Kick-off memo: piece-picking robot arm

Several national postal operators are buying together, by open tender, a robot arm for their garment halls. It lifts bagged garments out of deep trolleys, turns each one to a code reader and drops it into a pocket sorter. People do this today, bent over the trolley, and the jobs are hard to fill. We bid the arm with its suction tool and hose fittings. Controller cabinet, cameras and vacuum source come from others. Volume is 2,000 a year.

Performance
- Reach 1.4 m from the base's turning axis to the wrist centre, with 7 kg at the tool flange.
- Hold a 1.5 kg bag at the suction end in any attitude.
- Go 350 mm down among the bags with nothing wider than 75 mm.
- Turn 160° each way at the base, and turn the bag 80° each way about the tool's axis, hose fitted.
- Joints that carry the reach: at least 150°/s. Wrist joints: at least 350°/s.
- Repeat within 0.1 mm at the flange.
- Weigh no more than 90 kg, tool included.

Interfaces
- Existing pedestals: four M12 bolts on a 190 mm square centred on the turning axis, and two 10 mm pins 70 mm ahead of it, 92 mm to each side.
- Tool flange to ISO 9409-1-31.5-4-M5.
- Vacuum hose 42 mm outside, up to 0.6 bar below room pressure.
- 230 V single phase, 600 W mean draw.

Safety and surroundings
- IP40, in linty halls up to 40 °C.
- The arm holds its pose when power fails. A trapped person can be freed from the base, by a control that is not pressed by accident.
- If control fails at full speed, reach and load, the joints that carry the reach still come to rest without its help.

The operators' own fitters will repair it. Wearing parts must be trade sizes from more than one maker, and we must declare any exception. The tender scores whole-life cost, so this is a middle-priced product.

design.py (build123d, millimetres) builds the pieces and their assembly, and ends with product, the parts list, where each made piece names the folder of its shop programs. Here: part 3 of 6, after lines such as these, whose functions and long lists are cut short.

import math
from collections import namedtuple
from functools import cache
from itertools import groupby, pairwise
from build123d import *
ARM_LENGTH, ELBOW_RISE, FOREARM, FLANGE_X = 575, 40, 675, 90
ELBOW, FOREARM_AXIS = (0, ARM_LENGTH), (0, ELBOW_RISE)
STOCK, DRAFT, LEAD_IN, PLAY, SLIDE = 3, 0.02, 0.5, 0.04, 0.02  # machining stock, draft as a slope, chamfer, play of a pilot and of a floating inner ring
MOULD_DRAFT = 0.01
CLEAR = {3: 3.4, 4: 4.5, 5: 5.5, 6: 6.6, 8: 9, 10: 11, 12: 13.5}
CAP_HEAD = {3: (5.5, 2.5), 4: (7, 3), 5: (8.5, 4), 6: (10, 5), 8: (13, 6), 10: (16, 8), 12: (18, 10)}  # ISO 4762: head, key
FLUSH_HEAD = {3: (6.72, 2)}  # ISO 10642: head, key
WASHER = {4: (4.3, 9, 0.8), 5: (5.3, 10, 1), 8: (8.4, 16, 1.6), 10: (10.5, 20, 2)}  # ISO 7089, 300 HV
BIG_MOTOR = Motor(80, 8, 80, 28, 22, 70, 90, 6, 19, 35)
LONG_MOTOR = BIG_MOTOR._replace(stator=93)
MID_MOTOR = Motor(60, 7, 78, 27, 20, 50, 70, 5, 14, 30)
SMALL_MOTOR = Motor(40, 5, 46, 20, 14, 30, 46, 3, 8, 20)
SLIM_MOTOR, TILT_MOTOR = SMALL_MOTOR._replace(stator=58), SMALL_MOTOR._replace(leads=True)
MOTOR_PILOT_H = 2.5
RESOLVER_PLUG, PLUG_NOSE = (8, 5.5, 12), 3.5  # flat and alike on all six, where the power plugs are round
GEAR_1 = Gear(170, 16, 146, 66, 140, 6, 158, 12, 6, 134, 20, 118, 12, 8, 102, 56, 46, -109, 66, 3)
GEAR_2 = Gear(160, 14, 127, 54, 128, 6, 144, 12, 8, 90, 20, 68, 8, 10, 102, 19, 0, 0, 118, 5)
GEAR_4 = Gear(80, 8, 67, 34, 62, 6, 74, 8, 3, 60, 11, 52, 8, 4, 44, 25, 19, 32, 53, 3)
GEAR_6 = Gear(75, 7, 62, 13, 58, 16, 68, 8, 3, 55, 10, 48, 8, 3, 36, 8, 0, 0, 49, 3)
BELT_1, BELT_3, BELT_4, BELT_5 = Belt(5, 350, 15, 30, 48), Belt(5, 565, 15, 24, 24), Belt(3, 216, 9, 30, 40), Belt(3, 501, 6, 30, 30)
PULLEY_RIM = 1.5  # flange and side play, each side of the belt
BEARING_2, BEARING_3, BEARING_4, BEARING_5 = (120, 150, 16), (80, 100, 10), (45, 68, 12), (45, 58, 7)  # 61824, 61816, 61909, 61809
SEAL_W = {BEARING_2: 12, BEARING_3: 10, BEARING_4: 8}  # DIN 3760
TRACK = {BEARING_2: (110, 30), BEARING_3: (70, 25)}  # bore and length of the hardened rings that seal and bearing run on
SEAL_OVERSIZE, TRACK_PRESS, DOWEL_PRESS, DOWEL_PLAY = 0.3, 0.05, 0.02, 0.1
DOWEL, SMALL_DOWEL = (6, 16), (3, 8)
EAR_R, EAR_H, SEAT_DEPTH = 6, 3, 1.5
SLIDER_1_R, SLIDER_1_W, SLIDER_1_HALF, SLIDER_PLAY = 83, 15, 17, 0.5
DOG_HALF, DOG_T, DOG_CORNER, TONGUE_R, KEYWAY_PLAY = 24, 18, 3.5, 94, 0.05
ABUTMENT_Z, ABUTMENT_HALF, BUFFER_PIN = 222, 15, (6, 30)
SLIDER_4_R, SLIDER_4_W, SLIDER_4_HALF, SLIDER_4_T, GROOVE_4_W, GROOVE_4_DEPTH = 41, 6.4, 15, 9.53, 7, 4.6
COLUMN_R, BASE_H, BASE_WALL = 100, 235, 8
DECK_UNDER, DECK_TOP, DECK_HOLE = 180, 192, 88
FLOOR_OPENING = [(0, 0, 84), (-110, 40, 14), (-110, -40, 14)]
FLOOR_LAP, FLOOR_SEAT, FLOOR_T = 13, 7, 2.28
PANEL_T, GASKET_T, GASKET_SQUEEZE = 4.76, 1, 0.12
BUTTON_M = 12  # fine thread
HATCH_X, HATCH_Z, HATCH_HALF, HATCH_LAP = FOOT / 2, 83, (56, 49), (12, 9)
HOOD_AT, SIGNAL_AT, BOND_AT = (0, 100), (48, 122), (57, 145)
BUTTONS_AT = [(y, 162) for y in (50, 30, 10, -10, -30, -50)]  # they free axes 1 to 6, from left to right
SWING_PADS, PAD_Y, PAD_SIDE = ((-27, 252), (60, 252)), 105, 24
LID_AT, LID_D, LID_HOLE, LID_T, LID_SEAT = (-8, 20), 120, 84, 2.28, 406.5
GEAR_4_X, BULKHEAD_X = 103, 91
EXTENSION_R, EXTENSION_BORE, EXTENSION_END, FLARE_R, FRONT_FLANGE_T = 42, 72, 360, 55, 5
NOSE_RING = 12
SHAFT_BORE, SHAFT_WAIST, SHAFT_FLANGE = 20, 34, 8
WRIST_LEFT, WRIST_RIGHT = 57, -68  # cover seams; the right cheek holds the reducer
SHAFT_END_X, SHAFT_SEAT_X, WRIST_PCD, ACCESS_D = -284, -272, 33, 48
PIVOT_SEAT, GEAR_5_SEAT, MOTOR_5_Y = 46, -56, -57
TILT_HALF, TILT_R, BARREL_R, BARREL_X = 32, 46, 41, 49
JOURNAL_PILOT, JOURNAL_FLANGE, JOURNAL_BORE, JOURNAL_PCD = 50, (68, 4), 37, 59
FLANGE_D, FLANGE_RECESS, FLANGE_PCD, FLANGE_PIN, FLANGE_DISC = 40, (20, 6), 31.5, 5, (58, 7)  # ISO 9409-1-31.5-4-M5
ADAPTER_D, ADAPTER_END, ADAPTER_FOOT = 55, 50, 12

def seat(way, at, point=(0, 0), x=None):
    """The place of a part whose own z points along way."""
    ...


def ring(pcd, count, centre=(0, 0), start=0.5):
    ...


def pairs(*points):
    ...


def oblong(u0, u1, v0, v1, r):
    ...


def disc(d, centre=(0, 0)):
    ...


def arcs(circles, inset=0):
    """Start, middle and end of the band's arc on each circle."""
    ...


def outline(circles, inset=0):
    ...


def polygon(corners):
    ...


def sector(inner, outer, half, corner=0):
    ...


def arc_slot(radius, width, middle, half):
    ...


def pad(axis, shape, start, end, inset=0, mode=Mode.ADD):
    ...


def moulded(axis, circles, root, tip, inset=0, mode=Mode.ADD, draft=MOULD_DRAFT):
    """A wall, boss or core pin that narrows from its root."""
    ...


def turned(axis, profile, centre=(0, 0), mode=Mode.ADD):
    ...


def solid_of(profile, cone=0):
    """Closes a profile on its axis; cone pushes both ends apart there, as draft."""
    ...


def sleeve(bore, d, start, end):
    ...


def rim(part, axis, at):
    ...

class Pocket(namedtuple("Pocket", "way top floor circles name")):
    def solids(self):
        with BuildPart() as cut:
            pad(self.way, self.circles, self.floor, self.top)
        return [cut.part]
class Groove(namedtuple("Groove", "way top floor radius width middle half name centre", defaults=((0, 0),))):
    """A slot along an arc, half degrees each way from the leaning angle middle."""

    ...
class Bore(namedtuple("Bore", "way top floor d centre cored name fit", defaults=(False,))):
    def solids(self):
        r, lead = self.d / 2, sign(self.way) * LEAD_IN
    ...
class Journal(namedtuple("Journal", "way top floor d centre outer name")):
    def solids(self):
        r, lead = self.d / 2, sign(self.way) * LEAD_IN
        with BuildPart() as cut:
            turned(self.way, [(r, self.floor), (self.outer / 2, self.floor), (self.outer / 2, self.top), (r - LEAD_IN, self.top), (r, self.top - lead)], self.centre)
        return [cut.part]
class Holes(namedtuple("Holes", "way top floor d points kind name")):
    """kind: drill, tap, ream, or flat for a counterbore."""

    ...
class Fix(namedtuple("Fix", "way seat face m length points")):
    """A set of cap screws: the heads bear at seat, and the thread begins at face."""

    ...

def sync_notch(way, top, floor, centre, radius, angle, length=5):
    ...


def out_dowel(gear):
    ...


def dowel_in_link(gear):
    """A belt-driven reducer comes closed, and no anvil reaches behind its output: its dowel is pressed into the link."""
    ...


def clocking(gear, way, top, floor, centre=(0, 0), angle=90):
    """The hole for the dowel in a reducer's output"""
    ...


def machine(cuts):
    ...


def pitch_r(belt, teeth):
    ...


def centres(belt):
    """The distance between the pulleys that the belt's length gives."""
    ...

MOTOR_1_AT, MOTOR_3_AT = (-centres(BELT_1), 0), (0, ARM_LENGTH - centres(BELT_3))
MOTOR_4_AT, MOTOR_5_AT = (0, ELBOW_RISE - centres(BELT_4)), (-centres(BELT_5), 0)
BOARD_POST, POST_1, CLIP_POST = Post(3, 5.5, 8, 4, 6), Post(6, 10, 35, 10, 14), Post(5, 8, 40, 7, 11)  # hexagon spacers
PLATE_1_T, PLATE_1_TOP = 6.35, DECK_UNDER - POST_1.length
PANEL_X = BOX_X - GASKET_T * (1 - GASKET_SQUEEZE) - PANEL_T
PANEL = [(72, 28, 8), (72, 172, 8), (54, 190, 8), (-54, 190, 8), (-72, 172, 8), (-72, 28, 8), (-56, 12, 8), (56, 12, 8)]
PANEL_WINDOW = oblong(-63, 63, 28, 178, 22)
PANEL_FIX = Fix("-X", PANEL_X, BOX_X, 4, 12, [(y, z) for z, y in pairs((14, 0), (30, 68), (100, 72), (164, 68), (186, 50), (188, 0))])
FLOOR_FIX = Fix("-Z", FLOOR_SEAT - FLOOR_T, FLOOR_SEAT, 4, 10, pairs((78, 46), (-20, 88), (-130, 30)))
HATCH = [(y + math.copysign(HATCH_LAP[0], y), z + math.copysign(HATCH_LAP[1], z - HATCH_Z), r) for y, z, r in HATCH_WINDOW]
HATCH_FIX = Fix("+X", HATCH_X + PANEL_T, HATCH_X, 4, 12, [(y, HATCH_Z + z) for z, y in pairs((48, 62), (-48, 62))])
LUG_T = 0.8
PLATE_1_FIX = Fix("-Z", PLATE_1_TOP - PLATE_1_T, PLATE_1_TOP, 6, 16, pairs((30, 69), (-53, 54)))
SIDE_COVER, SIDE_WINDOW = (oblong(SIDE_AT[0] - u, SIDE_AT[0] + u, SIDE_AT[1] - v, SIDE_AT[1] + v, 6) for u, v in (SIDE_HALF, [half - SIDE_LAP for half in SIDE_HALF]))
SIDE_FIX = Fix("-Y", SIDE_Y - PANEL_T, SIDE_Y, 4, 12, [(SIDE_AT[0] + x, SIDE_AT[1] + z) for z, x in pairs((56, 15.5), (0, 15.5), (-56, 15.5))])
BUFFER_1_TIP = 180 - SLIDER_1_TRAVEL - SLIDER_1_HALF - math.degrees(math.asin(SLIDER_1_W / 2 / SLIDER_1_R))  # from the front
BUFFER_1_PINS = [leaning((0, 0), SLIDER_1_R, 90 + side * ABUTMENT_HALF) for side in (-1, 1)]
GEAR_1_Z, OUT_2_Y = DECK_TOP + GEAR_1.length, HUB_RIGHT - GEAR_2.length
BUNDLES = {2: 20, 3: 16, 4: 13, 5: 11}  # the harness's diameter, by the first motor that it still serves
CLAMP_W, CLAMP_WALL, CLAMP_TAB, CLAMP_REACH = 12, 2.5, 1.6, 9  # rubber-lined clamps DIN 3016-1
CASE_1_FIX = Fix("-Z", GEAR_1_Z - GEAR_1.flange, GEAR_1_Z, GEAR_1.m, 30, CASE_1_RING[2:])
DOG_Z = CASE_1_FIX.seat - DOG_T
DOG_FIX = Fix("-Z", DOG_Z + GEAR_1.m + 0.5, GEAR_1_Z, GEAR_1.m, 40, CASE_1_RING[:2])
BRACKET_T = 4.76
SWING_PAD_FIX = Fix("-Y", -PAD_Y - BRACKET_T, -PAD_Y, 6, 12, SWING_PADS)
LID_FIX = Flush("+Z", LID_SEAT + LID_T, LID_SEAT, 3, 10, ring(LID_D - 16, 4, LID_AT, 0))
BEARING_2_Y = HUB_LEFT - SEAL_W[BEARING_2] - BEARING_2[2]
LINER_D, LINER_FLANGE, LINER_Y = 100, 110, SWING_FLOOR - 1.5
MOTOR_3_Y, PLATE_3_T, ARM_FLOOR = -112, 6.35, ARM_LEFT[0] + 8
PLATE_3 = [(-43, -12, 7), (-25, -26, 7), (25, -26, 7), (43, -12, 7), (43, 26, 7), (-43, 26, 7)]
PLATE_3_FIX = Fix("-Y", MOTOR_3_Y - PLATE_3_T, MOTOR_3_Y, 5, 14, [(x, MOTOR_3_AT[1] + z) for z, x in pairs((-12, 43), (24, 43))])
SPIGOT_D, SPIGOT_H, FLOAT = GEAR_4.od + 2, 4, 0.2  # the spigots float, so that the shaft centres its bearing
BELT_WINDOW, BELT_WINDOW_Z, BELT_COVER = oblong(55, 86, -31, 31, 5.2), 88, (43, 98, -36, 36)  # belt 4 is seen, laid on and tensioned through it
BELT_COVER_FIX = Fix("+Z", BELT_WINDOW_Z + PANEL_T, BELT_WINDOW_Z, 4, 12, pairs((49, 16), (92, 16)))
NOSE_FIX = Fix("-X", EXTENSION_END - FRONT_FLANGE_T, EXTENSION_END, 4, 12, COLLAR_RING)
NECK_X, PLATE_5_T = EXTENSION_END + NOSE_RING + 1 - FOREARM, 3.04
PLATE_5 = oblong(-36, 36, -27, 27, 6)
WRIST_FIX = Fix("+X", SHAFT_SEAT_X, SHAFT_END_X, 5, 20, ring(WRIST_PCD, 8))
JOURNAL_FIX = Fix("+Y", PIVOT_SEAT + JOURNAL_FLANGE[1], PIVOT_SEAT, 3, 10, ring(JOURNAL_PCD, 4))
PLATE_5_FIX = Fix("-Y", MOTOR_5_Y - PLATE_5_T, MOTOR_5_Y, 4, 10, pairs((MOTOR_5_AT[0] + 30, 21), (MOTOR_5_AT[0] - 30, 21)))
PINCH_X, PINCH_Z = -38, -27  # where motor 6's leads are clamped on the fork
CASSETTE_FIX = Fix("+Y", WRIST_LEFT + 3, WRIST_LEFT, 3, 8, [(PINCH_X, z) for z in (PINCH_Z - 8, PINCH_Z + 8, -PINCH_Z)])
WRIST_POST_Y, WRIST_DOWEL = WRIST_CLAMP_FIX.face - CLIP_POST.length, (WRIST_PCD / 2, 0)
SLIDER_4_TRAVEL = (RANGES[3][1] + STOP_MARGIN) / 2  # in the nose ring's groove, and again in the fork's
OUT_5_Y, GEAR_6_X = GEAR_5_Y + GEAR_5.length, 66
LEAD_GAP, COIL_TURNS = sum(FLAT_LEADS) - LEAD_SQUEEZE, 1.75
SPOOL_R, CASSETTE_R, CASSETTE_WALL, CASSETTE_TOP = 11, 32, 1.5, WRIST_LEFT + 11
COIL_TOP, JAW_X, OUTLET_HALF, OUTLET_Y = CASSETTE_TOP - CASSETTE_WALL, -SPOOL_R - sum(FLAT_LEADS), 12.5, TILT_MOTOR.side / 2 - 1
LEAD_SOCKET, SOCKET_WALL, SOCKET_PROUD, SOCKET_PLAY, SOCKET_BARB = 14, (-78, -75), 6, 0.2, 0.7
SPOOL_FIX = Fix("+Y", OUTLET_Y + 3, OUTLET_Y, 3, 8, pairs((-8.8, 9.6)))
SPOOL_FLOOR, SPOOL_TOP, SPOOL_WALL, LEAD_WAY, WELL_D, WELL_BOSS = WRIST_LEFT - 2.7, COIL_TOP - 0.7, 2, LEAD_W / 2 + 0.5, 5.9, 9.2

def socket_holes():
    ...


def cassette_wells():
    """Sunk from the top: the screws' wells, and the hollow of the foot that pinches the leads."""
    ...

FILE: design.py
def make_lead_cassette():
    low, high, third = CASSETTE_FIX.points
    shelf, bend, r = (PINCH_Z - 6.5, PINCH_Z + 24.5), [(0, 4.2 - CASSETTE_R, 4), (PINCH_X + 9, PINCH_Z, 4.8)], WELL_BOSS / 2
    with BuildPart() as cassette:
        moulded("Y", [(0, 0, CASSETTE_R + CASSETTE_WALL), (*third, 5), (PINCH_X, shelf[0] + 5, 5)], CASSETTE_TOP, COIL_TOP, -0.3, draft=DRAFT)
        pad("Y", oblong(SOCKET_WALL[0], PINCH_X + 2, *shelf, 1), CASSETTE_TOP - 2.5, CASSETTE_TOP)
        moulded("Y", oblong(*SOCKET_WALL, *shelf, 1), CASSETTE_TOP - 2.5, WRIST_LEFT - 2)
        for circles in (disc(2 * CASSETTE_R), bend):  # the leads turn flat in the bend
            moulded("Y", circles, COIL_TOP, WRIST_LEFT, -CASSETTE_WALL, draft=DRAFT)
        for circles in ([(*low, r), (*high, r)], [(*third, r)]):
            moulded("Y", circles, CASSETTE_TOP, WRIST_LEFT)
        for circles in (disc(2 * CASSETTE_R), bend):
            moulded("Y", circles, WRIST_LEFT, COIL_TOP, mode=Mode.SUBTRACT, draft=DRAFT)
        moulded("Y", oblong(PINCH_X - 8, PINCH_X + 10, PINCH_Z - LEAD_WAY, PINCH_Z + LEAD_WAY, 1), WRIST_LEFT, WRIST_LEFT + LEAD_GAP, 0.3, Mode.SUBTRACT)
        add([socket_holes(), cassette_wells()], mode=Mode.SUBTRACT)
        holes(CLEAR[CASSETTE_FIX.m], CASSETTE_FIX.points, WRIST_LEFT, CASSETTE_FIX.seat, "Y")
    return cassette.part


# ================================================================ bought drive parts
KEYS = {8: (3, 1.2), 14: (5, 2), 19: (6, 2.5), 25: (4, 1.5), 56: (6, 2.5)}  # width and rise, DIN 6885; small ones on the hollow shafts
KEY_PLAY = 0.05
END_THREAD = {8: (3, 9), 14: (5, 12.5), 19: (6, 16)}  # in a motor's shaft, DIN 332 D
WAVE_HUB, WAVE_WEB, WAVE_SCREW = {GEAR_2: 32, GEAR_6: 14}, {GEAR_2: 4, GEAR_6: 1.8}, {GEAR_2: 16, GEAR_6: 8}
COLLAR_1_D, COLLAR_1_BORE, COLLAR_1_H = 76, 58, 10  # the housing of the input bearing of reducer 1
ADAPTER_T, ADAPTER_SCREW, ADAPTER_SPIGOT, CORD, GLAND = {GEAR_2: 11, GEAR_6: 8}, {GEAR_2: 20, GEAR_6: 14}, 4, 1.5, (2, 1.15)
MOTOR_6_X = GEAR_6_X - GEAR_6.pilot_h - ADAPTER_T[GEAR_6]
OUTLET_THREADS, OUTLET_DEPTH = [(z, x - MOTOR_6_X) for x, z in SPOOL_FIX.points], 6
SET_SCREW = {3: (3, 4), 5: (5, 6)}  # thread and length, by the belt's pitch
RUN = 0.03  # running play, a side


def key(shaft, start, end, play=0, mode=Mode.ADD):
    half, top = KEYS[shaft][0] / 2 + play, shaft / 2 + KEYS[shaft][1] + 5 * play
    pad("Z", polygon([(shaft / 2 - 1, -half), (top, -half), (top, half), (shaft / 2 - 1, half)]), start, end, mode=mode)


def holes(d, points, start, end, axis="Z"):
    with BuildSketch() as sketch:
        with Locations(*points):
            Circle(d / 2)
    pad(axis, sketch.sketch, start, end, mode=Mode.SUBTRACT)


def ridge(r, middle, size):
    return [(r, middle - size), (r + size, middle), (r, middle + size)]

def make_stator(motor):
    half, bore = motor.side / 2, 0.3 * motor.side
    with BuildPart() as stator:
        pad("Z", oblong(-half, half, -half, half, motor.side / 6), -motor.flange, 0)
        with BuildSketch(Plane.XY.offset(-motor.flange)):
            RegularPolygon(half - 1, 8, major_radius=False, rotation=22.5)
        extrude(amount=motor.flange - motor.stator)
        pad("Z", disc(motor.pilot - PLAY), 0, MOTOR_PILOT_H)
        holes(CLEAR[motor.m], ring(motor.pcd, 4), -motor.flange, 0)
        journal = motor.shaft / 2 + RUN
        turned("Z", solid_of([(journal, -motor.stator), (journal, 5 - motor.stator), (bore, 5 - motor.stator), (bore, -motor.flange), (journal, -motor.flange), (journal, MOTOR_PILOT_H)]), mode=Mode.SUBTRACT)
    return stator.part


def make_rotor(motor):
    r, magnets, back = motor.shaft / 2, 0.3 * motor.side - 0.5, -motor.stator - motor.brake
    with BuildPart() as rotor:
        turned("Z", solid_of([(motor.side / 6, back - motor.resolver + 4), (motor.side / 6, back - 2), (r, back - 2), (r, -motor.stator - 5), (magnets, -motor.stator - 5), (magnets, -motor.stator - 2),
                              (r, -motor.stator - 2), (r, 5.05 - motor.stator), (magnets, 5.05 - motor.stator), (magnets, -motor.flange - 0.05), (r, -motor.flange - 0.05),
                              (r, motor.reach - LEAD_IN), (r - LEAD_IN, motor.reach)]))
        key(motor.shaft, 0.4 * motor.reach, motor.reach - 1)
        m, depth = END_THREAD[motor.shaft]
        holes(m, [(0, 0)], motor.reach - depth, motor.reach)
    return rotor.part


def make_brake(motor):
    back, foot, top = -motor.stator - motor.brake, 0.27 * motor.side, motor.side / 2 - 1
    with BuildPart() as brake:
        pad("Z", disc(0.8 * motor.side), back, -motor.stator)
        if motor.leads:  # the potted outlet, between two threads
            pad("X", oblong(-OUTLET_HALF, OUTLET_HALF, back, -motor.stator - 2, 1), 9, top)
            holes(SPOOL_FIX.m, OUTLET_THREADS, top - OUTLET_DEPTH, top, "X")
        else:
            pad("X", oblong(-foot, foot, back, -motor.stator - 2, 1), foot, top)
            add([place * nose for place, nose in zip(motor_sockets(motor), (power_nose(motor), resolver_nose()))], mode=Mode.SUBTRACT)
        turned("Z", solid_of([(motor.shaft / 2 + 0.5, back), (motor.shaft / 2 + 0.5, -motor.stator - 5.2), (0.3 * motor.side, -motor.stator - 5.2), (0.3 * motor.side, -motor.stator)]), mode=Mode.SUBTRACT)
    return brake.part


def make_resolver(motor):
    back = -motor.stator - motor.brake
    with BuildPart() as resolver:
        turned("Z", solid_of([(0.3 * motor.side, back - motor.resolver, 3), (0.3 * motor.side, back)]))
        pad("Z", disc(motor.side / 3 + 1), back - motor.resolver + 3, back, mode=Mode.SUBTRACT)
    return resolver.part


def motor_sockets(motor):
    """Power and resolver. They face the rear on the motors that lie deep in the lower arm."""
    if motor in (LONG_MOTOR, MID_MOTOR):
        return [seat("-Z", -motor.stator - motor.brake, (0.38 * motor.side, side * 0.16 * motor.side)) for side in (1, -1)]
    return [seat("+X", motor.side / 2 - 1, (side * motor.side / 8, -motor.stator - 0.4 * motor.brake)) for side in (1, -1)]


def plug_size(motor):
    return motor.side / 5, 0.35 * motor.side


def power_nose(motor):
    r = 0.3 * plug_size(motor)[0]
    with BuildPart(mode=Mode.PRIVATE) as nose:
        pad("Z", disc(2 * r), -PLUG_NOSE, 0)
        pad("Z", oblong(0, r + 0.8, -0.6, 0.6, 0.2), -PLUG_NOSE, 0)  # key
    return nose.part


def resolver_outline():
    wide, thick, _ = RESOLVER_PLUG
    return oblong(-wide / 2, wide / 2, -thick / 2, thick / 2, 1)


def resolver_nose():
    with BuildPart(mode=Mode.PRIVATE) as nose:
        pad("Z", [(2, -1, 0.6), (2.6, 1, 0.6), (-2.6, 1, 0.6), (-2, -1, 0.6)], -PLUG_NOSE, 0)
    return nose.part


def make_motor_plug(motor):
    d, length = plug_size(motor)
    with BuildPart() as plug:
        turned("Z", solid_of([(d / 2, 0), (d / 2, 0.6 * length), (0.42 * d, 0.65 * length), (0.38 * d, length)]))
        add(power_nose(motor))
    return plug.part


def make_resolver_plug():
    with BuildPart() as plug:
        pad("Z", resolver_outline(), 0, RESOLVER_PLUG[2])
        add(resolver_nose())
    return plug.part


def panel_ears(half):
    """Two sprung barbs and two shoulders, which take the cassette's wall between them."""
    front, back = SOCKET_PLAY - SOCKET_PROUD, SOCKET_WALL[0] - SOCKET_WALL[1] - SOCKET_PROUD
    pad("Y", polygon([(half + SOCKET_BARB, front), (half - 0.3, -0.5), (0.3 - half, -0.5), (-half - SOCKET_BARB, front)]), -1, 1)
    pad("Y", oblong(-half - 1.5, half + 1.5, back - 1.5, back, 0.2), -1.5, 1.5)


def make_small_socket():
    d = plug_size(SMALL_MOTOR)[0]
    with BuildPart() as socket:
        pad("Z", disc(d), -LEAD_SOCKET, 0)
        panel_ears(d / 2)
        add(power_nose(SMALL_MOTOR), mode=Mode.SUBTRACT)
    return socket.part


def make_resolver_socket():
    with BuildPart() as socket:
        pad("Z", resolver_outline(), -LEAD_SOCKET, 0)
        panel_ears(RESOLVER_PLUG[0] / 2)
        add(resolver_nose(), mode=Mode.SUBTRACT)
    return socket.part


def motor_fix(motor, length):
    return Fix("-Z", -motor.flange, 0, motor.m, length, ring(motor.pcd, 4))


def gear_levels(gear):
    """Heights of the crossed rollers, the flexspline's floor, and the wave generator's two faces."""
    floor, mouth = gear.out_t - gear.length, gear.pilot_h - (6 if gear.tip else 12)
    return (floor + 4 - gear.length) / 2, floor, mouth - gear.spline // 7, mouth


def inlet_z(gear):
    return gear.pilot_h + COLLAR_1_H * (gear is GEAR_1)


def spigot_d(gear):
    return gear.spline + 2


def make_gear_case(gear):
    """Circular spline and outer race. z = 0 is the input side of the flange."""
    rollers, floor, wave, mouth = gear_levels(gear)
    race, room, top, step = gear.out / 2 + RUN, gear.spline / 2 + 1, gear.pilot_h, floor + math.copysign(0.5, gear.out - gear.spline)
    if gear.tip:
        inlet = [(room, top - 5), (gear.shaft / 2 + RUN, top - 5), *ridge(gear.shaft / 2 + RUN, top - 2.5, 1.5), (gear.shaft / 2 + RUN, top)]
    else:
        inlet = [(room, top - 3.2), (room + 0.8 * CORD, top - 3.2), (room + 0.8 * CORD, top - 1.1), (room, top - 1.1), (room, top)]
    with BuildPart() as case:
        turned("Z", [(race, 4 - gear.length), *ridge(race, rollers, 2), (race, step), (room, step), (room, wave), (room - 0.9, wave), (room - 0.9, mouth), (room, mouth), *inlet,
                     ((gear.pilot - PLAY) / 2, top), ((gear.pilot - PLAY) / 2, 0), (gear.od / 2, 0), (gear.od / 2, -gear.flange), ((gear.body - PLAY) / 2, -gear.flange), ((gear.body - PLAY) / 2, 4 - gear.length)])
        holes(CLEAR[gear.m], ring(gear.pcd, gear.n), -gear.flange, 0)
        if gear is GEAR_1:
            turned("Z", sleeve(COLLAR_1_BORE, COLLAR_1_D, top, inlet_z(gear)))
        if gear.in_m:
            holes(gear.in_m, ring(gear.in_pcd, 4, start=0), inlet_z(gear) - 3 * gear.in_m, inlet_z(gear))
    return case.part


def make_gear_output(gear):
    """Output flange, inner race and flexspline."""
    rollers, floor, _, mouth = gear_levels(gear)
    r, cup, hole = (gear.out - PLAY) / 2, gear.spline / 2, (gear.shaft / 2 + 0.3) * bool(gear.hollow)
    with BuildPart() as output:
        turned("Z", [(hole, -gear.length), (r, -gear.length), *ridge(r, rollers, 2), (r, floor), (cup, floor), (cup, mouth), (cup - 1, mouth), (cup - 1, floor + 1), (hole, floor + 1)])
        holes(gear.out_m, ring(gear.out_pcd, gear.out_n), -gear.length, floor - 1)
        d, length = out_dowel(gear)
        holes(d + DOWEL_PLAY if dowel_in_link(gear) else d - DOWEL_PRESS, [(gear.out_pcd / 2, 0)], -gear.length, length / 2 + dowel_in_link(gear) - gear.length)
    return output.part


def wave_fix(gear, motor):
    """The end screw that draws a wave generator's blind bore down on its motor's shaft."""
    tip = gear.pilot_h + ADAPTER_T[gear] - motor.reach
    return Fix("-Z", tip - WAVE_WEB[gear], tip, END_THREAD[gear.shaft][0], WAVE_SCREW[gear], [(0, 0)])


def make_wave_generator(gear, motor=None):
    _, _, wave, mouth = gear_levels(gear)
    r, cam, bore = gear.shaft / 2, gear.spline / 2 - 1 - RUN, gear.hollow / 2
    with BuildPart() as generator:
        if gear.tip:
            low, high = min(gear.tip, 2 - gear.length) if gear.hollow else wave - 1, max(gear.tip, gear.pilot_h + 2)
            turned("Z", [(bore, low), (r, low), (r, wave), (cam, wave), (cam, mouth), (r, mouth), *ridge(r, gear.pilot_h - 2.5, 1.5), (r, high), (bore, high)])
            key(gear.shaft, gear.tip - math.copysign(1, gear.tip), gear.tip - math.copysign(min(18, gear.shaft / 2 + 5), gear.tip))
        else:
            fix, hub = wave_fix(gear, motor), WAVE_HUB[gear] / 2
            head, low, top = CAP_HEAD[fix.m][0] / 2 + 0.5, min(wave, fix.seat - 1), fix.face + 0.6 * motor.reach
            turned("Z", [(head, fix.seat), (head, low), (hub, low), (hub, top), (r + LEAD_IN, top), (r + 0.01, top - LEAD_IN), (r + 0.01, fix.face),
                         (CLEAR[fix.m] / 2, fix.face), (CLEAR[fix.m] / 2, fix.seat)])
            turned("Z", sleeve(2 * hub, 2 * cam, wave, mouth))
            key(gear.shaft, fix.face, top, KEY_PLAY, Mode.SUBTRACT)
    return generator.part


def pulley_r(belt, teeth):
    return pitch_r(belt, teeth) - {3: 0.38, 5: 0.57}[belt.pitch]


def make_pulley(belt, teeth, bore, flanges=(1, -1)):
    """HTD pulley with keyway and set screw; a drive has one flange to each side of its belt, which so slides on; z = 0 is the belt's middle."""
    r, half = pulley_r(belt, teeth), belt.width / 2 + PULLEY_RIM
    with BuildPart() as pulley:
        with BuildSketch(Plane.XY.offset(1 - half)):
            Circle(r)
            with PolarLocations(r - 0.1 * belt.pitch, teeth):
                Circle(0.3 * belt.pitch, mode=Mode.SUBTRACT)
        extrude(amount=2 * half - 2)
        for side in (1, -1):
            pad("Z", disc(2 * r + 4 if side in flanges else 2 * r - belt.pitch), side * (half - 1), side * half)
        holes(bore + 0.02, [(0, 0)], -half, half)
        key(bore, -half, half, KEY_PLAY, Mode.SUBTRACT)
        holes(SET_SCREW[belt.pitch][0], [(0, 0)], 0, r + 1, "Y")
    return pulley.part


def make_belt(belt):
    """Round the driven pulley at the origin and the motor's pulley along x; the teeth in mesh are left off"""
    wheels = [(0, 0, pulley_r(belt, belt.driven)), (centres(belt), 0, pulley_r(belt, belt.driver))]
    bends = arcs(wheels)
    runs = [(Vector(*bends[k][2]), Vector(*bends[1 - k][0])) for k in (0, 1)]
    with BuildPart() as loop:
        with BuildSketch(Plane.XY.offset(-belt.width / 2)):
            add(outline(wheels, -0.36 * belt.pitch))
            add(outline(wheels), mode=Mode.SUBTRACT)
            with Locations(*[a + (b - a).normalized() * s for a, b in runs for s in range(3 * belt.pitch, int((b - a).length) - 3 * belt.pitch, belt.pitch)]):
                Circle(0.28 * belt.pitch)
        extrude(amount=belt.width)
    return loop.part


def make_race(bearing, outer):
    bore, d, width = bearing
    track, back = (bore + d) / 4 - 1 + RUN * outer, (d if outer else bore) / 2
    side = track + (3 if outer else -0.5)
    with BuildPart() as race:
        turned("Z", [(back, 0), (side, 0), (side, 0.5), (track, 0.5), *ridge(track, width / 2, 2), (track, width - 0.5), (side, width - 0.5), (side, width), (back, width)])
    return race.part


def make_seal(bearing):
    lip, back, width = bearing[0] / 2, (bearing[1] + SEAL_OVERSIZE) / 2, SEAL_W[bearing]
    with BuildPart() as seal:
        turned("Z", [(back, 0), (back, width), (lip + 1, width), (lip - 0.2, 2), (lip + 1, 1), (lip + 3, 1), (lip + 3, width - 2), (back - 2, width - 2), (back - 2, 0)])
    return seal.part


def make_o_ring(bore):
    with BuildPart() as o_ring:
        Torus((bore + CORD) / 2, CORD / 2)
    return o_ring.part


def make_track(bearing):
    (bore, length), r = TRACK[bearing], (bearing[0] - PLAY) / 2
    with BuildPart() as track:
        turned("Z", [(bore / 2, 0), (r - LEAD_IN, 0), (r, 1), (r, length), (bore / 2 + LEAD_IN, length), (bore / 2, length - LEAD_IN)])
    return track.part


def make_post(post):
    with BuildPart() as spacer:
        with BuildSketch():
            RegularPolygon(post.flats / 2, 6, major_radius=False)
        extrude(amount=post.length)
        pad("Z", disc(post.m), -post.stud, 0)
        holes(post.m, [(0, 0)], post.length - post.depth, post.length)
    return spacer.part


@cache
def make_washer(m):
    with BuildPart() as washer:
        turned("Z", sleeve(*WASHER[m][:2], 0, WASHER[m][2]))
    return washer.part


@cache
def make_cap_screw(m, length):
    head, socket = CAP_HEAD[m]
    with BuildPart() as screw:
        turned("Z", solid_of([(0.4 * m, -length), (m / 2, 0.1 * m - length), (m / 2, 0), (head / 2, 0), (head / 2, 0.9 * m), (head / 2 - 0.1 * m, m)]))
        with BuildSketch(Plane.XY.offset(m)):
            RegularPolygon(socket / 2, 6, major_radius=False)
        extrude(amount=-0.55 * m, mode=Mode.SUBTRACT)
    return screw.part


def countersink(m):
    r, hole = FLUSH_HEAD[m][0] / 2, CLEAR[m] / 2
    with BuildPart(mode=Mode.PRIVATE) as cut:
        turned("Z", solid_of([(hole, -2 * m), (hole, hole - r), (r, 0), (r + 0.1, m)]))
    return cut.part


@cache
def make_flush_screw(m, length):
    head, socket = FLUSH_HEAD[m]
    with BuildPart() as screw:
        turned("Z", solid_of([(0.4 * m, -length), (m / 2, 0.1 * m - length), (m / 2, (m - head) / 2), (head / 2, 0)]))
        with BuildSketch():
            RegularPolygon(socket / 2, 6, major_radius=False)
        extrude(amount=-0.4 * m, mode=Mode.SUBTRACT)
    return screw.part


@cache
def make_set_screw(m, length):
    with BuildPart() as screw:
        turned("Z", solid_of([(0.38 * m, -length), (m / 2, 0.12 * m - length), (m / 2, 0)]))
        with BuildSketch():
            RegularPolygon(m / 4, 6, major_radius=False)
        extrude(amount=-0.39 * length, mode=Mode.SUBTRACT)
    return screw.part


def make_dowel(d, length):
    with BuildPart() as dowel:
        pad("Z", disc(d), 0, length)
        chamfer(dowel.edges().filter_by(GeomType.CIRCLE), d / 10)
    return dowel.part


# ================================================================ buffers and sliders of the end stops
DOG, TONGUE_TOP, STEP_W = (GEAR_1.body / 2 + 0.5, TONGUE_R, DOG_HALF, DOG_CORNER), GEAR_1_Z - 0.5, 16
DOG_CUTS = [Groove("+Z", TONGUE_TOP, CASE_1_FIX.seat, (GEAR_1.od - STEP_W) / 2 + 0.3, STEP_W, 90, DOG_HALF + 2, "seat on the reducer flange"),
            DOG_FIX._replace(face=CASE_1_FIX.seat).clear_from_behind("screw holes"),
            Groove("-Z", DOG_Z, BASE_H + 1, SLIDER_1_R + (SLIDER_1_W + STEP_W) / 2 - SLIDER_PLAY, STEP_W, 90, DOG_HALF + 2, "room for the rim of the base"),
            *[Pocket("-Z", DOG_Z, DOG_FIX.seat, [(x, y, 5.5), (0.9 * x, 0.9 * y, 5.5)], "screw notch") for x, y in DOG_FIX.points]]
SLIDER_1 = (SLIDER_1_R - SLIDER_1_W / 2, SLIDER_1_R + SLIDER_1_W / 2, SLIDER_1_HALF)
SLIDER_1_H = BASE_H - DECK_TOP  # the swing's rim keeps it down


def make_buffer(size):
    length, half, height = size
    with BuildPart() as buffer:
        pad("Z", oblong(0, length, -half, half, 4.5), 0, height)
        pad("Z", [(length - EAR_R, 0, EAR_R), (length + EAR_R, 0, EAR_R)], EAR_H, height, mode=Mode.SUBTRACT)
        holes(CLEAR[4], [(length - EAR_R, 0)], 0, EAR_H)
    return buffer.part


def make_base_buffer():
    """A bow that lies against the wall of the base's well, pushed onto a pin at its heel; turned over, it serves the other side."""
    half = (ABUTMENT_Z - DECK_TOP) / 2
    with BuildPart() as buffer:
        pad("Z", arc_slot(SLIDER_1_R, SLIDER_1_W, 90 - (BUFFER_1_TIP + ABUTMENT_HALF) / 2, (BUFFER_1_TIP - ABUTMENT_HALF) / 2), -half, half)
        holes(BUFFER_PIN[0] - 0.5, BUFFER_1_PINS[:1], -half, half)
    return buffer.part


def make_stop_dog():
    with BuildPart() as dog:
        pad("Z", sector(*DOG), DOG_Z, TONGUE_TOP)
        machine(DOG_CUTS)
    return dog.part


def make_stop_slider_1():
    with BuildPart() as slider:
        pad("Z", sector(*SLIDER_1), 0, SLIDER_1_H)
    return slider.part


def make_stop_slider_4():
    with BuildPart() as slider:
        pad("Z", arc_slot(SLIDER_4_R, SLIDER_4_W, 180, SLIDER_4_HALF), 0, SLIDER_4_T)
    return slider.part


# ================================================================ turned pieces of the joints
PULLEY_1_Z, PULLEY_3_Y, PULLEY_4_X, PULLEY_5_Y = 159, -130, 78, WRIST_RIGHT - 4.5
OUT_4_X = GEAR_4_X + GEAR_4.length
# The tubes that keep the harness off the hollow input shafts are centred on reducer 1 and in the forearm shaft, clear of the sliding motor plates
Tube = namedtuple("Tube", "bore d length flange flange_t spigot")
TUBE_1, TUBE_4, TUBE_4_PRESS = Tube(37.4, 41.4, 138, 74, 3, COLLAR_1_BORE - 0.4), Tube(14, 17, 76, 28, 6, 0), 0.08
TUBE_1_FIX = Fix("-Z", -TUBE_1.flange_t, 0, GEAR_1.in_m, 10, ring(GEAR_1.in_pcd, 4, start=0))
TUBE_4_SEAT = (TUBE_4.flange - TUBE_4_PRESS) / 2
SHAFT_LENGTH, SHAFT_R = FOREARM + SHAFT_END_X - OUT_4_X, (BEARING_4[0] - SLIDE) / 2
SHAFT = [(SHAFT_BORE / 2, TUBE_4.flange_t), (TUBE_4_SEAT, TUBE_4.flange_t), (TUBE_4_SEAT, LEAD_IN), (TUBE_4_SEAT + LEAD_IN, 0),
         (GEAR_4.out / 2, 0), (GEAR_4.out / 2, LEAD_IN - 3), (GEAR_4.out / 2 + LEAD_IN, -3), (33, -3), (33, SHAFT_FLANGE), (SHAFT_WAIST / 2 + 2, SHAFT_FLANGE),
         (SHAFT_WAIST / 2, SHAFT_FLANGE + 2), (SHAFT_WAIST / 2, SHAFT_LENGTH - 68), (SHAFT_R, SHAFT_LENGTH - 52), (SHAFT_R, SHAFT_LENGTH - 2), (SHAFT_R - 0.7, SHAFT_LENGTH), (SHAFT_BORE / 2, SHAFT_LENGTH)]
OUT_4_FIX = Fix("+Z", SHAFT_FLANGE, 0, GEAR_4.out_m, 16, ring(GEAR_4.out_pcd, GEAR_4.out_n))
SHAFT_CUTS = [OUT_4_FIX.clear_from_behind("reducer screw holes"), Holes("+Z", SHAFT_LENGTH, SHAFT_LENGTH - 10, WRIST_FIX.m, WRIST_FIX.points, "tap", "wrist threads"),
              clocking(GEAR_4, "-Z", 0, SHAFT_FLANGE + 1), Holes("+Z", SHAFT_LENGTH, SHAFT_LENGTH - SMALL_DOWEL[1] / 2, SMALL_DOWEL[0] - DOWEL_PRESS, [WRIST_DOWEL], "ream", "dowel hole")]
NOSE_R, SEAL_4_Z = BEARING_4[1] / 2, NOSE_RING - SEAL_W[BEARING_4]
NOSE = [(NOSE_R - 3, -SPIGOT_H), (NOSE_R - FLOAT / 2 - LEAD_IN, -SPIGOT_H), (NOSE_R - FLOAT / 2, LEAD_IN - SPIGOT_H), (NOSE_R - FLOAT / 2, 0), (FLARE_R, 0), (FLARE_R, NOSE_RING - 1), (FLARE_R - 1, NOSE_RING),
        (NOSE_R + LEAD_IN, NOSE_RING), (NOSE_R, NOSE_RING - LEAD_IN), (NOSE_R, SEAL_4_Z), (NOSE_R - 3, SEAL_4_Z)]
NOSE_CUTS = [Holes("-Z", 0, NOSE_RING + 1.5, NOSE_FIX.m, [(y, z - ELBOW_RISE) for y, z in NOSE_FIX.points], "tap", "threads"), sync_notch("+Z", NOSE_RING, NOSE_RING - 4, (0, 0), FLARE_R - 1.5, 0),
             Groove("+Z", NOSE_RING, NOSE_RING - GROOVE_4_DEPTH, SLIDER_4_R, GROOVE_4_W, 180, SLIDER_4_TRAVEL + SLIDER_4_HALF, "way of the slider")]
BEARING_5_Y, JOURNAL_R = TILT_HALF - BEARING_5[2], (JOURNAL_PILOT - PLAY) / 2
JOURNAL = [(JOURNAL_BORE / 2, BEARING_5_Y), (BEARING_5[0] / 2 - LEAD_IN, BEARING_5_Y), ((BEARING_5[0] - SLIDE) / 2, BEARING_5_Y + LEAD_IN), ((BEARING_5[0] - SLIDE) / 2, TILT_HALF + 0.5), (JOURNAL_R - 1, TILT_HALF + 0.5),
           (JOURNAL_R, TILT_HALF + 1.5), (JOURNAL_R, PIVOT_SEAT), (JOURNAL_FLANGE[0] / 2, PIVOT_SEAT), (JOURNAL_FLANGE[0] / 2, JOURNAL_FIX.seat),
           (JOURNAL_BORE / 2 + 2, JOURNAL_FIX.seat), (JOURNAL_BORE / 2, JOURNAL_FIX.seat - 2)]
JOURNAL_CUTS = [JOURNAL_FIX._replace(way="+Z").clear("screw holes")]
OUT_6_Z, FLANGE_HOLE, PIN_DEPTH = GEAR_6_X + GEAR_6.length - FLANGE_X, 14, 7
OUT_6_FIX = Fix("+Z", OUT_6_Z + 3.5, OUT_6_Z, GEAR_6.out_m, 10, ring(GEAR_6.out_pcd, GEAR_6.out_n))
TOOL_FIX = Fix("+Z", ADAPTER_FOOT, 0, 5, 20, ring(FLANGE_PCD, 4))
FLANGE = [(FLANGE_HOLE / 2, OUT_6_Z), (GEAR_6.out / 2, OUT_6_Z), (GEAR_6.out / 2, OUT_6_Z - 2), (GEAR_6.out / 2 + LEAD_IN, OUT_6_Z - 2.5), (FLANGE_DISC[0] / 2 + 1, OUT_6_Z - 2.5), (FLANGE_DISC[0] / 2 + 1, OUT_6_Z + FLANGE_DISC[1] - 1),
          (FLANGE_DISC[0] / 2, OUT_6_Z + FLANGE_DISC[1]), ((FLANGE_D - SLIDE) / 2, OUT_6_Z + FLANGE_DISC[1]), ((FLANGE_D - SLIDE) / 2, -LEAD_IN), (FLANGE_D / 2 - LEAD_IN, 0),
          (FLANGE_RECESS[0] / 2 + LEAD_IN, 0), (FLANGE_RECESS[0] / 2, -LEAD_IN), (FLANGE_RECESS[0] / 2, -FLANGE_RECESS[1]), (FLANGE_HOLE / 2, -FLANGE_RECESS[1])]
FLANGE_CUTS = [Holes("+Z", 0, OUT_6_Z - 2, TOOL_FIX.m, TOOL_FIX.points, "tap", "tool threads"), Holes("+Z", 0, -PIN_DEPTH, FLANGE_PIN, [(FLANGE_PCD / 2, 0)], "ream", "pin hole"),
               OUT_6_FIX.sunk("screw seats", OUT_6_Z + FLANGE_DISC[1]), OUT_6_FIX.clear("screw holes"), clocking(GEAR_6, "+Z", OUT_6_Z + FLANGE_DISC[1], OUT_6_Z - 1, angle=180),
               sync_notch("+Z", OUT_6_Z + FLANGE_DISC[1], OUT_6_Z + 4, (0, 0), FLANGE_DISC[0] / 2 - 1, 90, 1)]


def adapter_profile(gear, motor):
    """In the frame of its reducer."""
    low, face, top, spigot, bore = gear.pilot_h - ADAPTER_SPIGOT, gear.pilot_h, gear.pilot_h + ADAPTER_T[gear], (spigot_d(gear) - PLAY) / 2, WAVE_HUB[gear] / 2 + 1
    return [(bore, low), (spigot - LEAD_IN, low), (spigot, low + 1), (spigot, face), (gear.pilot / 2 - 0.5, face), (gear.pilot / 2 - 0.5, top),
            (motor.pilot / 2 + GLAND[0], top), (motor.pilot / 2 + GLAND[0], top - GLAND[1]), (motor.pilot / 2, top - GLAND[1]), (motor.pilot / 2, top - 3), (bore, top - 3)]


def adapter_fix(gear):
    return Fix("+Z", gear.pilot_h + ADAPTER_T[gear], gear.pilot_h, gear.in_m, ADAPTER_SCREW[gear], ring(gear.in_pcd, 4, start=0))


def adapter_cuts(gear, motor):
    fix = adapter_fix(gear)
    floor = fix.seat - 10 if motor.pcd < spigot_d(gear) else fix.face - ADAPTER_SPIGOT - 2  # blind where the grease lies behind
    return [fix.clear("reducer screw holes"), Holes("+Z", fix.seat, floor, motor.m, ring(motor.pcd, 4), "tap", "motor threads")]


def make_motor_adapter(gear, motor):
    with BuildPart() as adapter:
        turned("Z", adapter_profile(gear, motor))
        machine(adapter_cuts(gear, motor))
    return adapter.part


def tube_profile(tube):
    """The long one is moulded, and widens toward its flange."""
    bore, r, back, spigot = tube.bore / 2, tube.d / 2, -tube.flange_t, tube.spigot / 2
    lean = MOULD_DRAFT * tube.length * (tube is TUBE_1)
    root = [(spigot, 0), (spigot, 3 - LEAD_IN), (spigot - LEAD_IN, 3), (spigot - 1.7, 3), (spigot - 1.8, 0), (r + lean, 0, 0.8)] if spigot else [(r, 0)]
    return [(bore + lean, back + 1.5), (bore + lean + 1.5, back), (tube.flange / 2, back), (tube.flange / 2, 0), *root, (r, tube.length - 0.3), (r - 0.3, tube.length),
            (bore + LEAD_IN, tube.length), (bore, tube.length - 1.5)]


def make_cable_tube(tube):
    with BuildPart() as guide:
        turned("Z", tube_profile(tube))
        if tube is TUBE_1:
            machine([TUBE_1_FIX.clear("screw holes")])
    return guide.part


def make_forearm_shaft():
    with BuildPart() as shaft:
        turned("Z", SHAFT)
        machine(SHAFT_CUTS)
    return shaft.part


def make_nose_ring():
    with BuildPart() as nose:
        turned("Z", NOSE)
        machine(NOSE_CUTS)
    return nose.part


def make_wrist_journal():
    with BuildPart() as journal:
        turned("Z", JOURNAL)
        machine(JOURNAL_CUTS)
    return journal.part


def make_tool_flange():
    with BuildPart() as flange:
        turned("Z", FLANGE)
        machine(FLANGE_CUTS)
    return flange.part


# ================================================================ bracket of motor 4
# It leads the motor's heat into reducer and bulkhead, at about 1.5 K/W. The motor goes in raised by its slots, so that its pulley enters the hanging belt;
# two jack screws then press the plate down until a strand, plucked through the window, sounds 390 Hz (40 N).
PLATE_4_T, PLATE_4_TOP, PLATE_4_LIFT, LEG_Y, JACK_Z = 4.76, 12, 6, 25.5, (24, 34)
MOUNT_BACK, MOUNT_FACE, MOUNT_WEB, MOUNT_NOSE, MOUNT_R = 62, 69, (86, BULKHEAD_X - 2), GEAR_4_X - GEAR_4.pilot_h, GEAR_4.pilot / 2 + 0.5
MOTOR_4_X = MOUNT_FACE - PLATE_4_T
MOUNT = [(MOUNT_R - 5, -19, 5), (*FOREARM_AXIS, MOUNT_R), (5 - MOUNT_R, -19, 5)]
MOUNT_FIX = Fix("-X", MOUNT_WEB[0], MOUNT_NOSE, GEAR_4.in_m, 16, ring(GEAR_4.in_pcd, 4, FOREARM_AXIS, 0))
PLATE_4_FIX = Fix("-X", MOTOR_4_X, MOUNT_FACE, 4, 14, [(y, z) for z, y in pairs((2, LEG_Y), (-18, LEG_Y))])
JACK_FIX = Fix("+Z", PLATE_4_TOP + 25, JACK_Z[1], 4, 25, pairs((MOUNT_FACE - PLATE_4_T / 2, LEG_Y + 1)))
MOUNT_CUTS = [
    Journal("+X", MOUNT_NOSE, MOUNT_WEB[1], GEAR_4.pilot - 2 * PLAY, FOREARM_AXIS, 146, "nose"), MOUNT_FIX.clear_from_behind("screw holes"),
    Bore("+X", MOUNT_NOSE, MOUNT_WEB[0] - 1, 44, FOREARM_AXIS, 0, "way for the pulley"),
    Pocket("-X", MOUNT_BACK, MOUNT_FACE, oblong(-42, 42, -34, JACK_Z[0], 10), "plate seat"), Pocket("-X", MOUNT_BACK, MOUNT_WEB[0], oblong(-42, 42, JACK_Z[1], 82, 10), "screw seat"),
    Pocket("-X", MOUNT_BACK, MOUNT_WEB[0], [(*FOREARM_AXIS, 22.5), (*MOTOR_4_AT, 18.5)], "room for the belt"), PLATE_4_FIX.tapped("plate threads"), JACK_FIX.tapped("jack threads", JACK_Z[0])]


def make_motor_bracket():
    with BuildPart() as bracket:
        pad("X", MOUNT, MOUNT_BACK, MOUNT_NOSE)
        machine(MOUNT_CUTS)
    return bracket.part


# ================================================================ plates, flat on z = 0; a motor plate lies in its motor's frame
Plate = namedtuple("Plate", "thickness circles openings threads")
BOARD, BOARD_AT, BOARD_T, STANDOFF_H = (70, 100), (0, HATCH_Z - 12), 1.6, BOARD_POST.length
BOARD_HOLES = pairs((30, 45), (-30, 45))
BATTERY, BATTERY_AT = (50, 17, 30), (0, HATCH_Z + 36)
BATTERY_FIX = Fix("+Z", 2, 0, 3, 6, [(BATTERY_AT[0] + s * (BATTERY[0] / 2 + 7), BATTERY_AT[1]) for s in (1, -1)])
BRAKE_BATTERY, BRAKE_BATTERY_AT, PANEL_BACK = (62, 33, 33), (-41, 73), PANEL_X + PANEL_T  # upright behind the connector plate
BRAKE_BATTERY_FIX = Fix("+X", PANEL_BACK + 2, PANEL_BACK, 3, 6, [(BRAKE_BATTERY_AT[0], BRAKE_BATTERY_AT[1] + s * (BRAKE_BATTERY[0] / 2 + 7)) for s in (1, -1)])
STANDOFFS = [(BOARD_AT[0] + v, BOARD_AT[1] - u) for u, v in BOARD_HOLES]
BOARD_FIX = Fix("+Z", STANDOFF_H + BOARD_T, STANDOFF_H, 3, 6, STANDOFFS)
HOOD_FIX = Fix("-X", PANEL_X - 4, PANEL_X, 4, 8, [(HOOD_AT[0] + y, HOOD_AT[1] + z) for y, z in pairs((16, 41.5), (-16, 41.5))])  # size 10B housing, 83 x 32
SIGNAL_FIX = Fix("-X", PANEL_X - 3, PANEL_X, 3, 8, ring(28, 4, SIGNAL_AT))
BOND_FIX = Fix("-X", PANEL_X, PANEL_X, 5, 8, [BOND_AT])  # for the cell's earth lead
HANGER_T, HANGER_X, HANGER_Y, HANGER_END, HANGER_FOOT = 3.04, -BUNDLES[2] / 2 - CLAMP_WALL, (-42, -26), 18, 94
HANGER_FIX = Fix("-Z", PLATE_1_FIX.seat - HANGER_T, PLATE_1_FIX.seat, 4, 10, [(x, sum(HANGER_Y) / 2) for x in (0, 12)])
BASE_CLAMP_FIX = Fix("+X", HANGER_X + CLAMP_TAB, HANGER_X, 5, 10, [(sum(HANGER_Y) / 2, HANGER_FOOT + 8)])

CLIP_FOOT, CLIP_RISE, CLIP_SPAN, CLIP_HALF, CLIP_WALL, HOSE_PLAY = 4, 30, 30, 7, 3.6, 3
CLIP_FIX = Fix("+Z", CLIP_FOOT, 0, 4, 10, [(CLIP_SPAN / 2, 0), (-CLIP_SPAN / 2, 0)])
CLIP_HOLLOW = oblong(-4, 4, -6, 6, 1.5), [(0, 0), (CLIP_FOOT + 0.5, 0.2)]
SWING_CLIP_AT, BRACKET_OUT, BRACKET_STEP, BEND_R = (-10, 400), -168, 273, 5


def slots(m, points, along):
    """Room to tension a belt."""
    return [[(u - along[0], v - along[1], CLEAR[m] / 2), (u + along[0], v + along[1], CLEAR[m] / 2)] for u, v in points]


def clearances(fix):
    return [disc(CLEAR[fix.m], point) for point in fix.points]


def shifted(points, du, dv):
    return [(p[0] + du, p[1] + dv, *p[2:]) for p in points]


SPAN_1 = centres(BELT_1)
MOTOR_PLATE_1 = Plate(PLATE_1_T, shifted([(30, 69, 8.5), (-53, 54, 10), (-108, 32, 8), (-108, -32, 8), (-53, -54, 10), (30, -69, 8.5)], SPAN_1, 0),
                      [disc(BIG_MOTOR.pilot + 0.3), disc(TUBE_1.d + 7, (SPAN_1, 0)), *slots(6, shifted(PLATE_1_FIX.points, SPAN_1, 0), (2, 0))],
                      [(BIG_MOTOR.m, ring(BIG_MOTOR.pcd, 4)), (HANGER_FIX.m, shifted(HANGER_FIX.points, SPAN_1, 0))])
MOTOR_PLATE_3 = Plate(PLATE_3_T, PLATE_3, [disc(MID_MOTOR.pilot + 0.3), *slots(5, shifted(PLATE_3_FIX.points, 0, -MOTOR_3_AT[1]), (0, 1))], [(MID_MOTOR.m, ring(MID_MOTOR.pcd, 4))])
MOTOR_PLATE_4 = Plate(PLATE_4_T, oblong(-MOUNT_R, MOUNT_R, -22, PLATE_4_TOP - MOTOR_4_AT[1], 3),
                      [disc(SLIM_MOTOR.pilot + 0.3), *slots(PLATE_4_FIX.m, shifted(PLATE_4_FIX.points, 0, 0.75 - PLATE_4_LIFT / 2 - MOTOR_4_AT[1]), (0, PLATE_4_LIFT / 2 + 0.75))],
                      [(SLIM_MOTOR.m, ring(SLIM_MOTOR.pcd, 4))])
MOTOR_PLATE_5 = Plate(PLATE_5_T, PLATE_5, [disc(SMALL_MOTOR.pilot + 0.3), *slots(4, shifted(PLATE_5_FIX.points, -MOTOR_5_AT[0], 0), (1, 0))], [(3, ring(SMALL_MOTOR.pcd, 4))])
FLOOR_PLATE = Plate(FLOOR_T, [(u, v, r + FLOOR_LAP - 0.5) for u, v, r in FLOOR_OPENING], clearances(FLOOR_FIX), [])
BOARD_HATCH = Plate(PANEL_T, HATCH, clearances(HATCH_FIX), [(3, STANDOFFS + BATTERY_FIX.points)])
CONNECTOR_PLATE = Plate(PANEL_T, [(u, v, r - 1) for u, v, r in PANEL], [shifted(oblong(-17.5, 17.5, -32.5, 32.5, 3), *HOOD_AT), disc(19, SIGNAL_AT), *clearances(PANEL_FIX)],
                        [(4, HOOD_FIX.points), (3, SIGNAL_FIX.points + BRAKE_BATTERY_FIX.points), (BUTTON_M, BUTTONS_AT), (BOND_FIX.m, BOND_FIX.points)])
SWING_LID = Plate(LID_T, disc(LID_D, LID_AT), clearances(LID_FIX), [])
SIDE_PLATE = Plate(PANEL_T, SIDE_COVER, clearances(SIDE_FIX), [])
BELT_COVER_PLATE = Plate(PANEL_T, oblong(*BELT_COVER, 3), clearances(BELT_COVER_FIX), [])
PANEL_GASKET = Plate(GASKET_T, CONNECTOR_PLATE.circles, [PANEL_WINDOW, *clearances(PANEL_FIX)], [])


def make_plate(plate):
    with BuildPart() as part:
        with BuildSketch():
            add(outline(plate.circles))
            for opening in plate.openings:
                add(outline(opening), mode=Mode.SUBTRACT)
        extrude(amount=plate.thickness)
        for m, points in plate.threads:
            holes(m, points, 0, plate.thickness)
    return part.part


def make_swing_lid():
    with BuildPart() as lid:
        add(make_plate(SWING_LID))
        add([Pos(*point, LID_T) * countersink(LID_FIX.m) for point in LID_FIX.points], mode=Mode.SUBTRACT)
    return lid.part


BRACKET_SPAN, BRACKET_FOOT, BRACKET_KNEE, BRACKET_TOP, BRACKET_TIP = (-40, 73), 240, 300, 412, 20


def make_swing_bracket():
    t, big = BRACKET_T, BEND_R + BRACKET_T
    with BuildPart() as bracket:
        pad("X", polygon([(-PAD_Y, BRACKET_FOOT), (-PAD_Y, BRACKET_STEP, big), (BRACKET_OUT, BRACKET_STEP, BEND_R), (BRACKET_OUT, BRACKET_TOP), (BRACKET_OUT - t, BRACKET_TOP),
                          (BRACKET_OUT - t, BRACKET_STEP - t, big), (-PAD_Y - t, BRACKET_STEP - t, BEND_R), (-PAD_Y - t, BRACKET_FOOT)]), *BRACKET_SPAN)
        pad("Y", polygon([(BRACKET_SPAN[1], BRACKET_KNEE), (BRACKET_SPAN[1], BRACKET_TOP), (BRACKET_TIP, BRACKET_TOP)]), BRACKET_OUT - t, BRACKET_OUT, mode=Mode.SUBTRACT)
        holes(CLEAR[SWING_PAD_FIX.m], SWING_PADS, -PAD_Y - t, -PAD_Y, "Y")
        holes(CLIP_FIX.m, shifted(CLIP_FIX.points, *SWING_CLIP_AT), BRACKET_OUT - t, BRACKET_OUT, "Y")
    return bracket.part


# ================================================================ harness fittings, board and connectors
def lug_end(m):
    """Where the leads enter an earth lug's barrel"""
    return 2 * m + 4, m + 0.5


def clamp_eye(d):
    return d / 2 + CLAMP_REACH, d / 2 + CLAMP_WALL


def make_clamp(d):
    """The origin is at its screw, and the harness runs along x."""
    with BuildPart() as clamp:
        pad("X", disc(d + 2 * CLAMP_WALL, clamp_eye(d)), -CLAMP_W / 2, CLAMP_W / 2)
        pad("Z", oblong(-CLAMP_W / 2, CLAMP_W / 2, -CLAMP_W / 2, clamp_eye(d)[0] + 2, 2), 0, CLAMP_TAB)
        holes(d, [clamp_eye(d)], -CLAMP_W, CLAMP_W, "X")
        holes(CLEAR[5], [(0, 0)], 0, CLAMP_TAB)
    return clamp.part


def make_harness_hanger():
    t, top = HANGER_T, HANGER_FIX.face
    with BuildPart() as hanger:
        pad("Y", polygon([(HANGER_END, top), (HANGER_X - t, top, 2 * t), (HANGER_X - t, HANGER_FOOT), (HANGER_X, HANGER_FOOT), (HANGER_X, top - t, t), (HANGER_END, top - t)]), *HANGER_Y)
        holes(CLEAR[HANGER_FIX.m], HANGER_FIX.points, top - t, top)
        holes(BASE_CLAMP_FIX.m, BASE_CLAMP_FIX.points, HANGER_X - t, HANGER_X, "X")
    return hanger.part


LINER_END, LINER_NOSE, LINER_WALL, LINER_BARB, BARB_W = BEARING_2_Y - 0.3, 3.5, 1.8, 0.7, 30


def make_cable_liner():
    """Snaps into the shoulder's journal by two barbs, and covers both its edges; the harness slides on it, greased."""
    root, tip, barb, top = LINER_D / 2 - 0.05, LINER_END - LINER_NOSE, LINER_D / 2 + LINER_BARB, LINER_Y + 2.4
    r = root - MOULD_DRAFT * (LINER_Y - tip)
    with BuildPart() as liner:
        turned("Z", [(r - 0.3, tip), (r - 0.1, tip), (barb, LINER_END - 0.5), (barb, LINER_END), (r - 0.3, LINER_END)])
        pad("Z", oblong(-LINER_D, LINER_D, -BARB_W / 2, BARB_W / 2, 1), tip, LINER_END, mode=Mode.INTERSECT)
        turned("Z", [(r - LINER_WALL, tip, 1.2), (r, tip), (root, LINER_Y), (LINER_FLANGE / 2, LINER_Y), (LINER_FLANGE / 2, top, 1.2), (root - LINER_WALL + 0.1, top, 3)])
    return liner.part


def make_board():
    with BuildPart() as board:
        with BuildSketch():
            Rectangle(*BOARD)
        extrude(amount=BOARD_T)
        holes(3.2, BOARD_HOLES, 0, BOARD_T)
    return board.part


def make_earth_lug(m):
    (end, middle), half = lug_end(m), m / 2 + 0.5
    with BuildPart() as lug:
        pad("Z", [(0, 0, m - 0.5), (m - 1, 0, half - 1)], 0, LUG_T)
        pad("Y", polygon([(m, 0), (m + 1, 0), (m + 1, middle - half + 1), (end, middle - half + 1), (end, middle + half - 1), (m, middle + half - 1)]), -half, half)
        holes(m + 0.4, [(0, 0)], 0, LUG_T)
    return lug.part


def make_battery(size):
    long, wide, high = size
    with BuildPart() as battery:
        pad("X", oblong(-wide / 2, wide / 2, 0, high, 5), -long / 2, long / 2)
    return battery.part


STRAP_WALL = 1.8


def make_battery_strap(size):
    long, wide, high = size
    room, top = oblong(-long / 2 - 0.6, long / 2 + 0.6, -wide / 2 - 0.6, wide / 2 + 0.6, 1), high + 0.1
    ears = [(s * (long / 2 + 7), 0) for s in (1, -1)]
    with BuildPart() as strap:
        moulded("Z", room, 0, top + STRAP_WALL, -STRAP_WALL)
        fillet(rim(strap, "Z", top + STRAP_WALL), STRAP_WALL)
        moulded("Z", [(*point, 5) for point in ears], 0, BATTERY_FIX.seat)
        moulded("Z", room, 0, top, mode=Mode.SUBTRACT)
        pad("Z", oblong(-12, 12, -5, 5, 3), top, top + STRAP_WALL, mode=Mode.SUBTRACT)  # way for the lead
        holes(CLEAR[BATTERY_FIX.m], ears, 0, BATTERY_FIX.seat)
    return strap.part
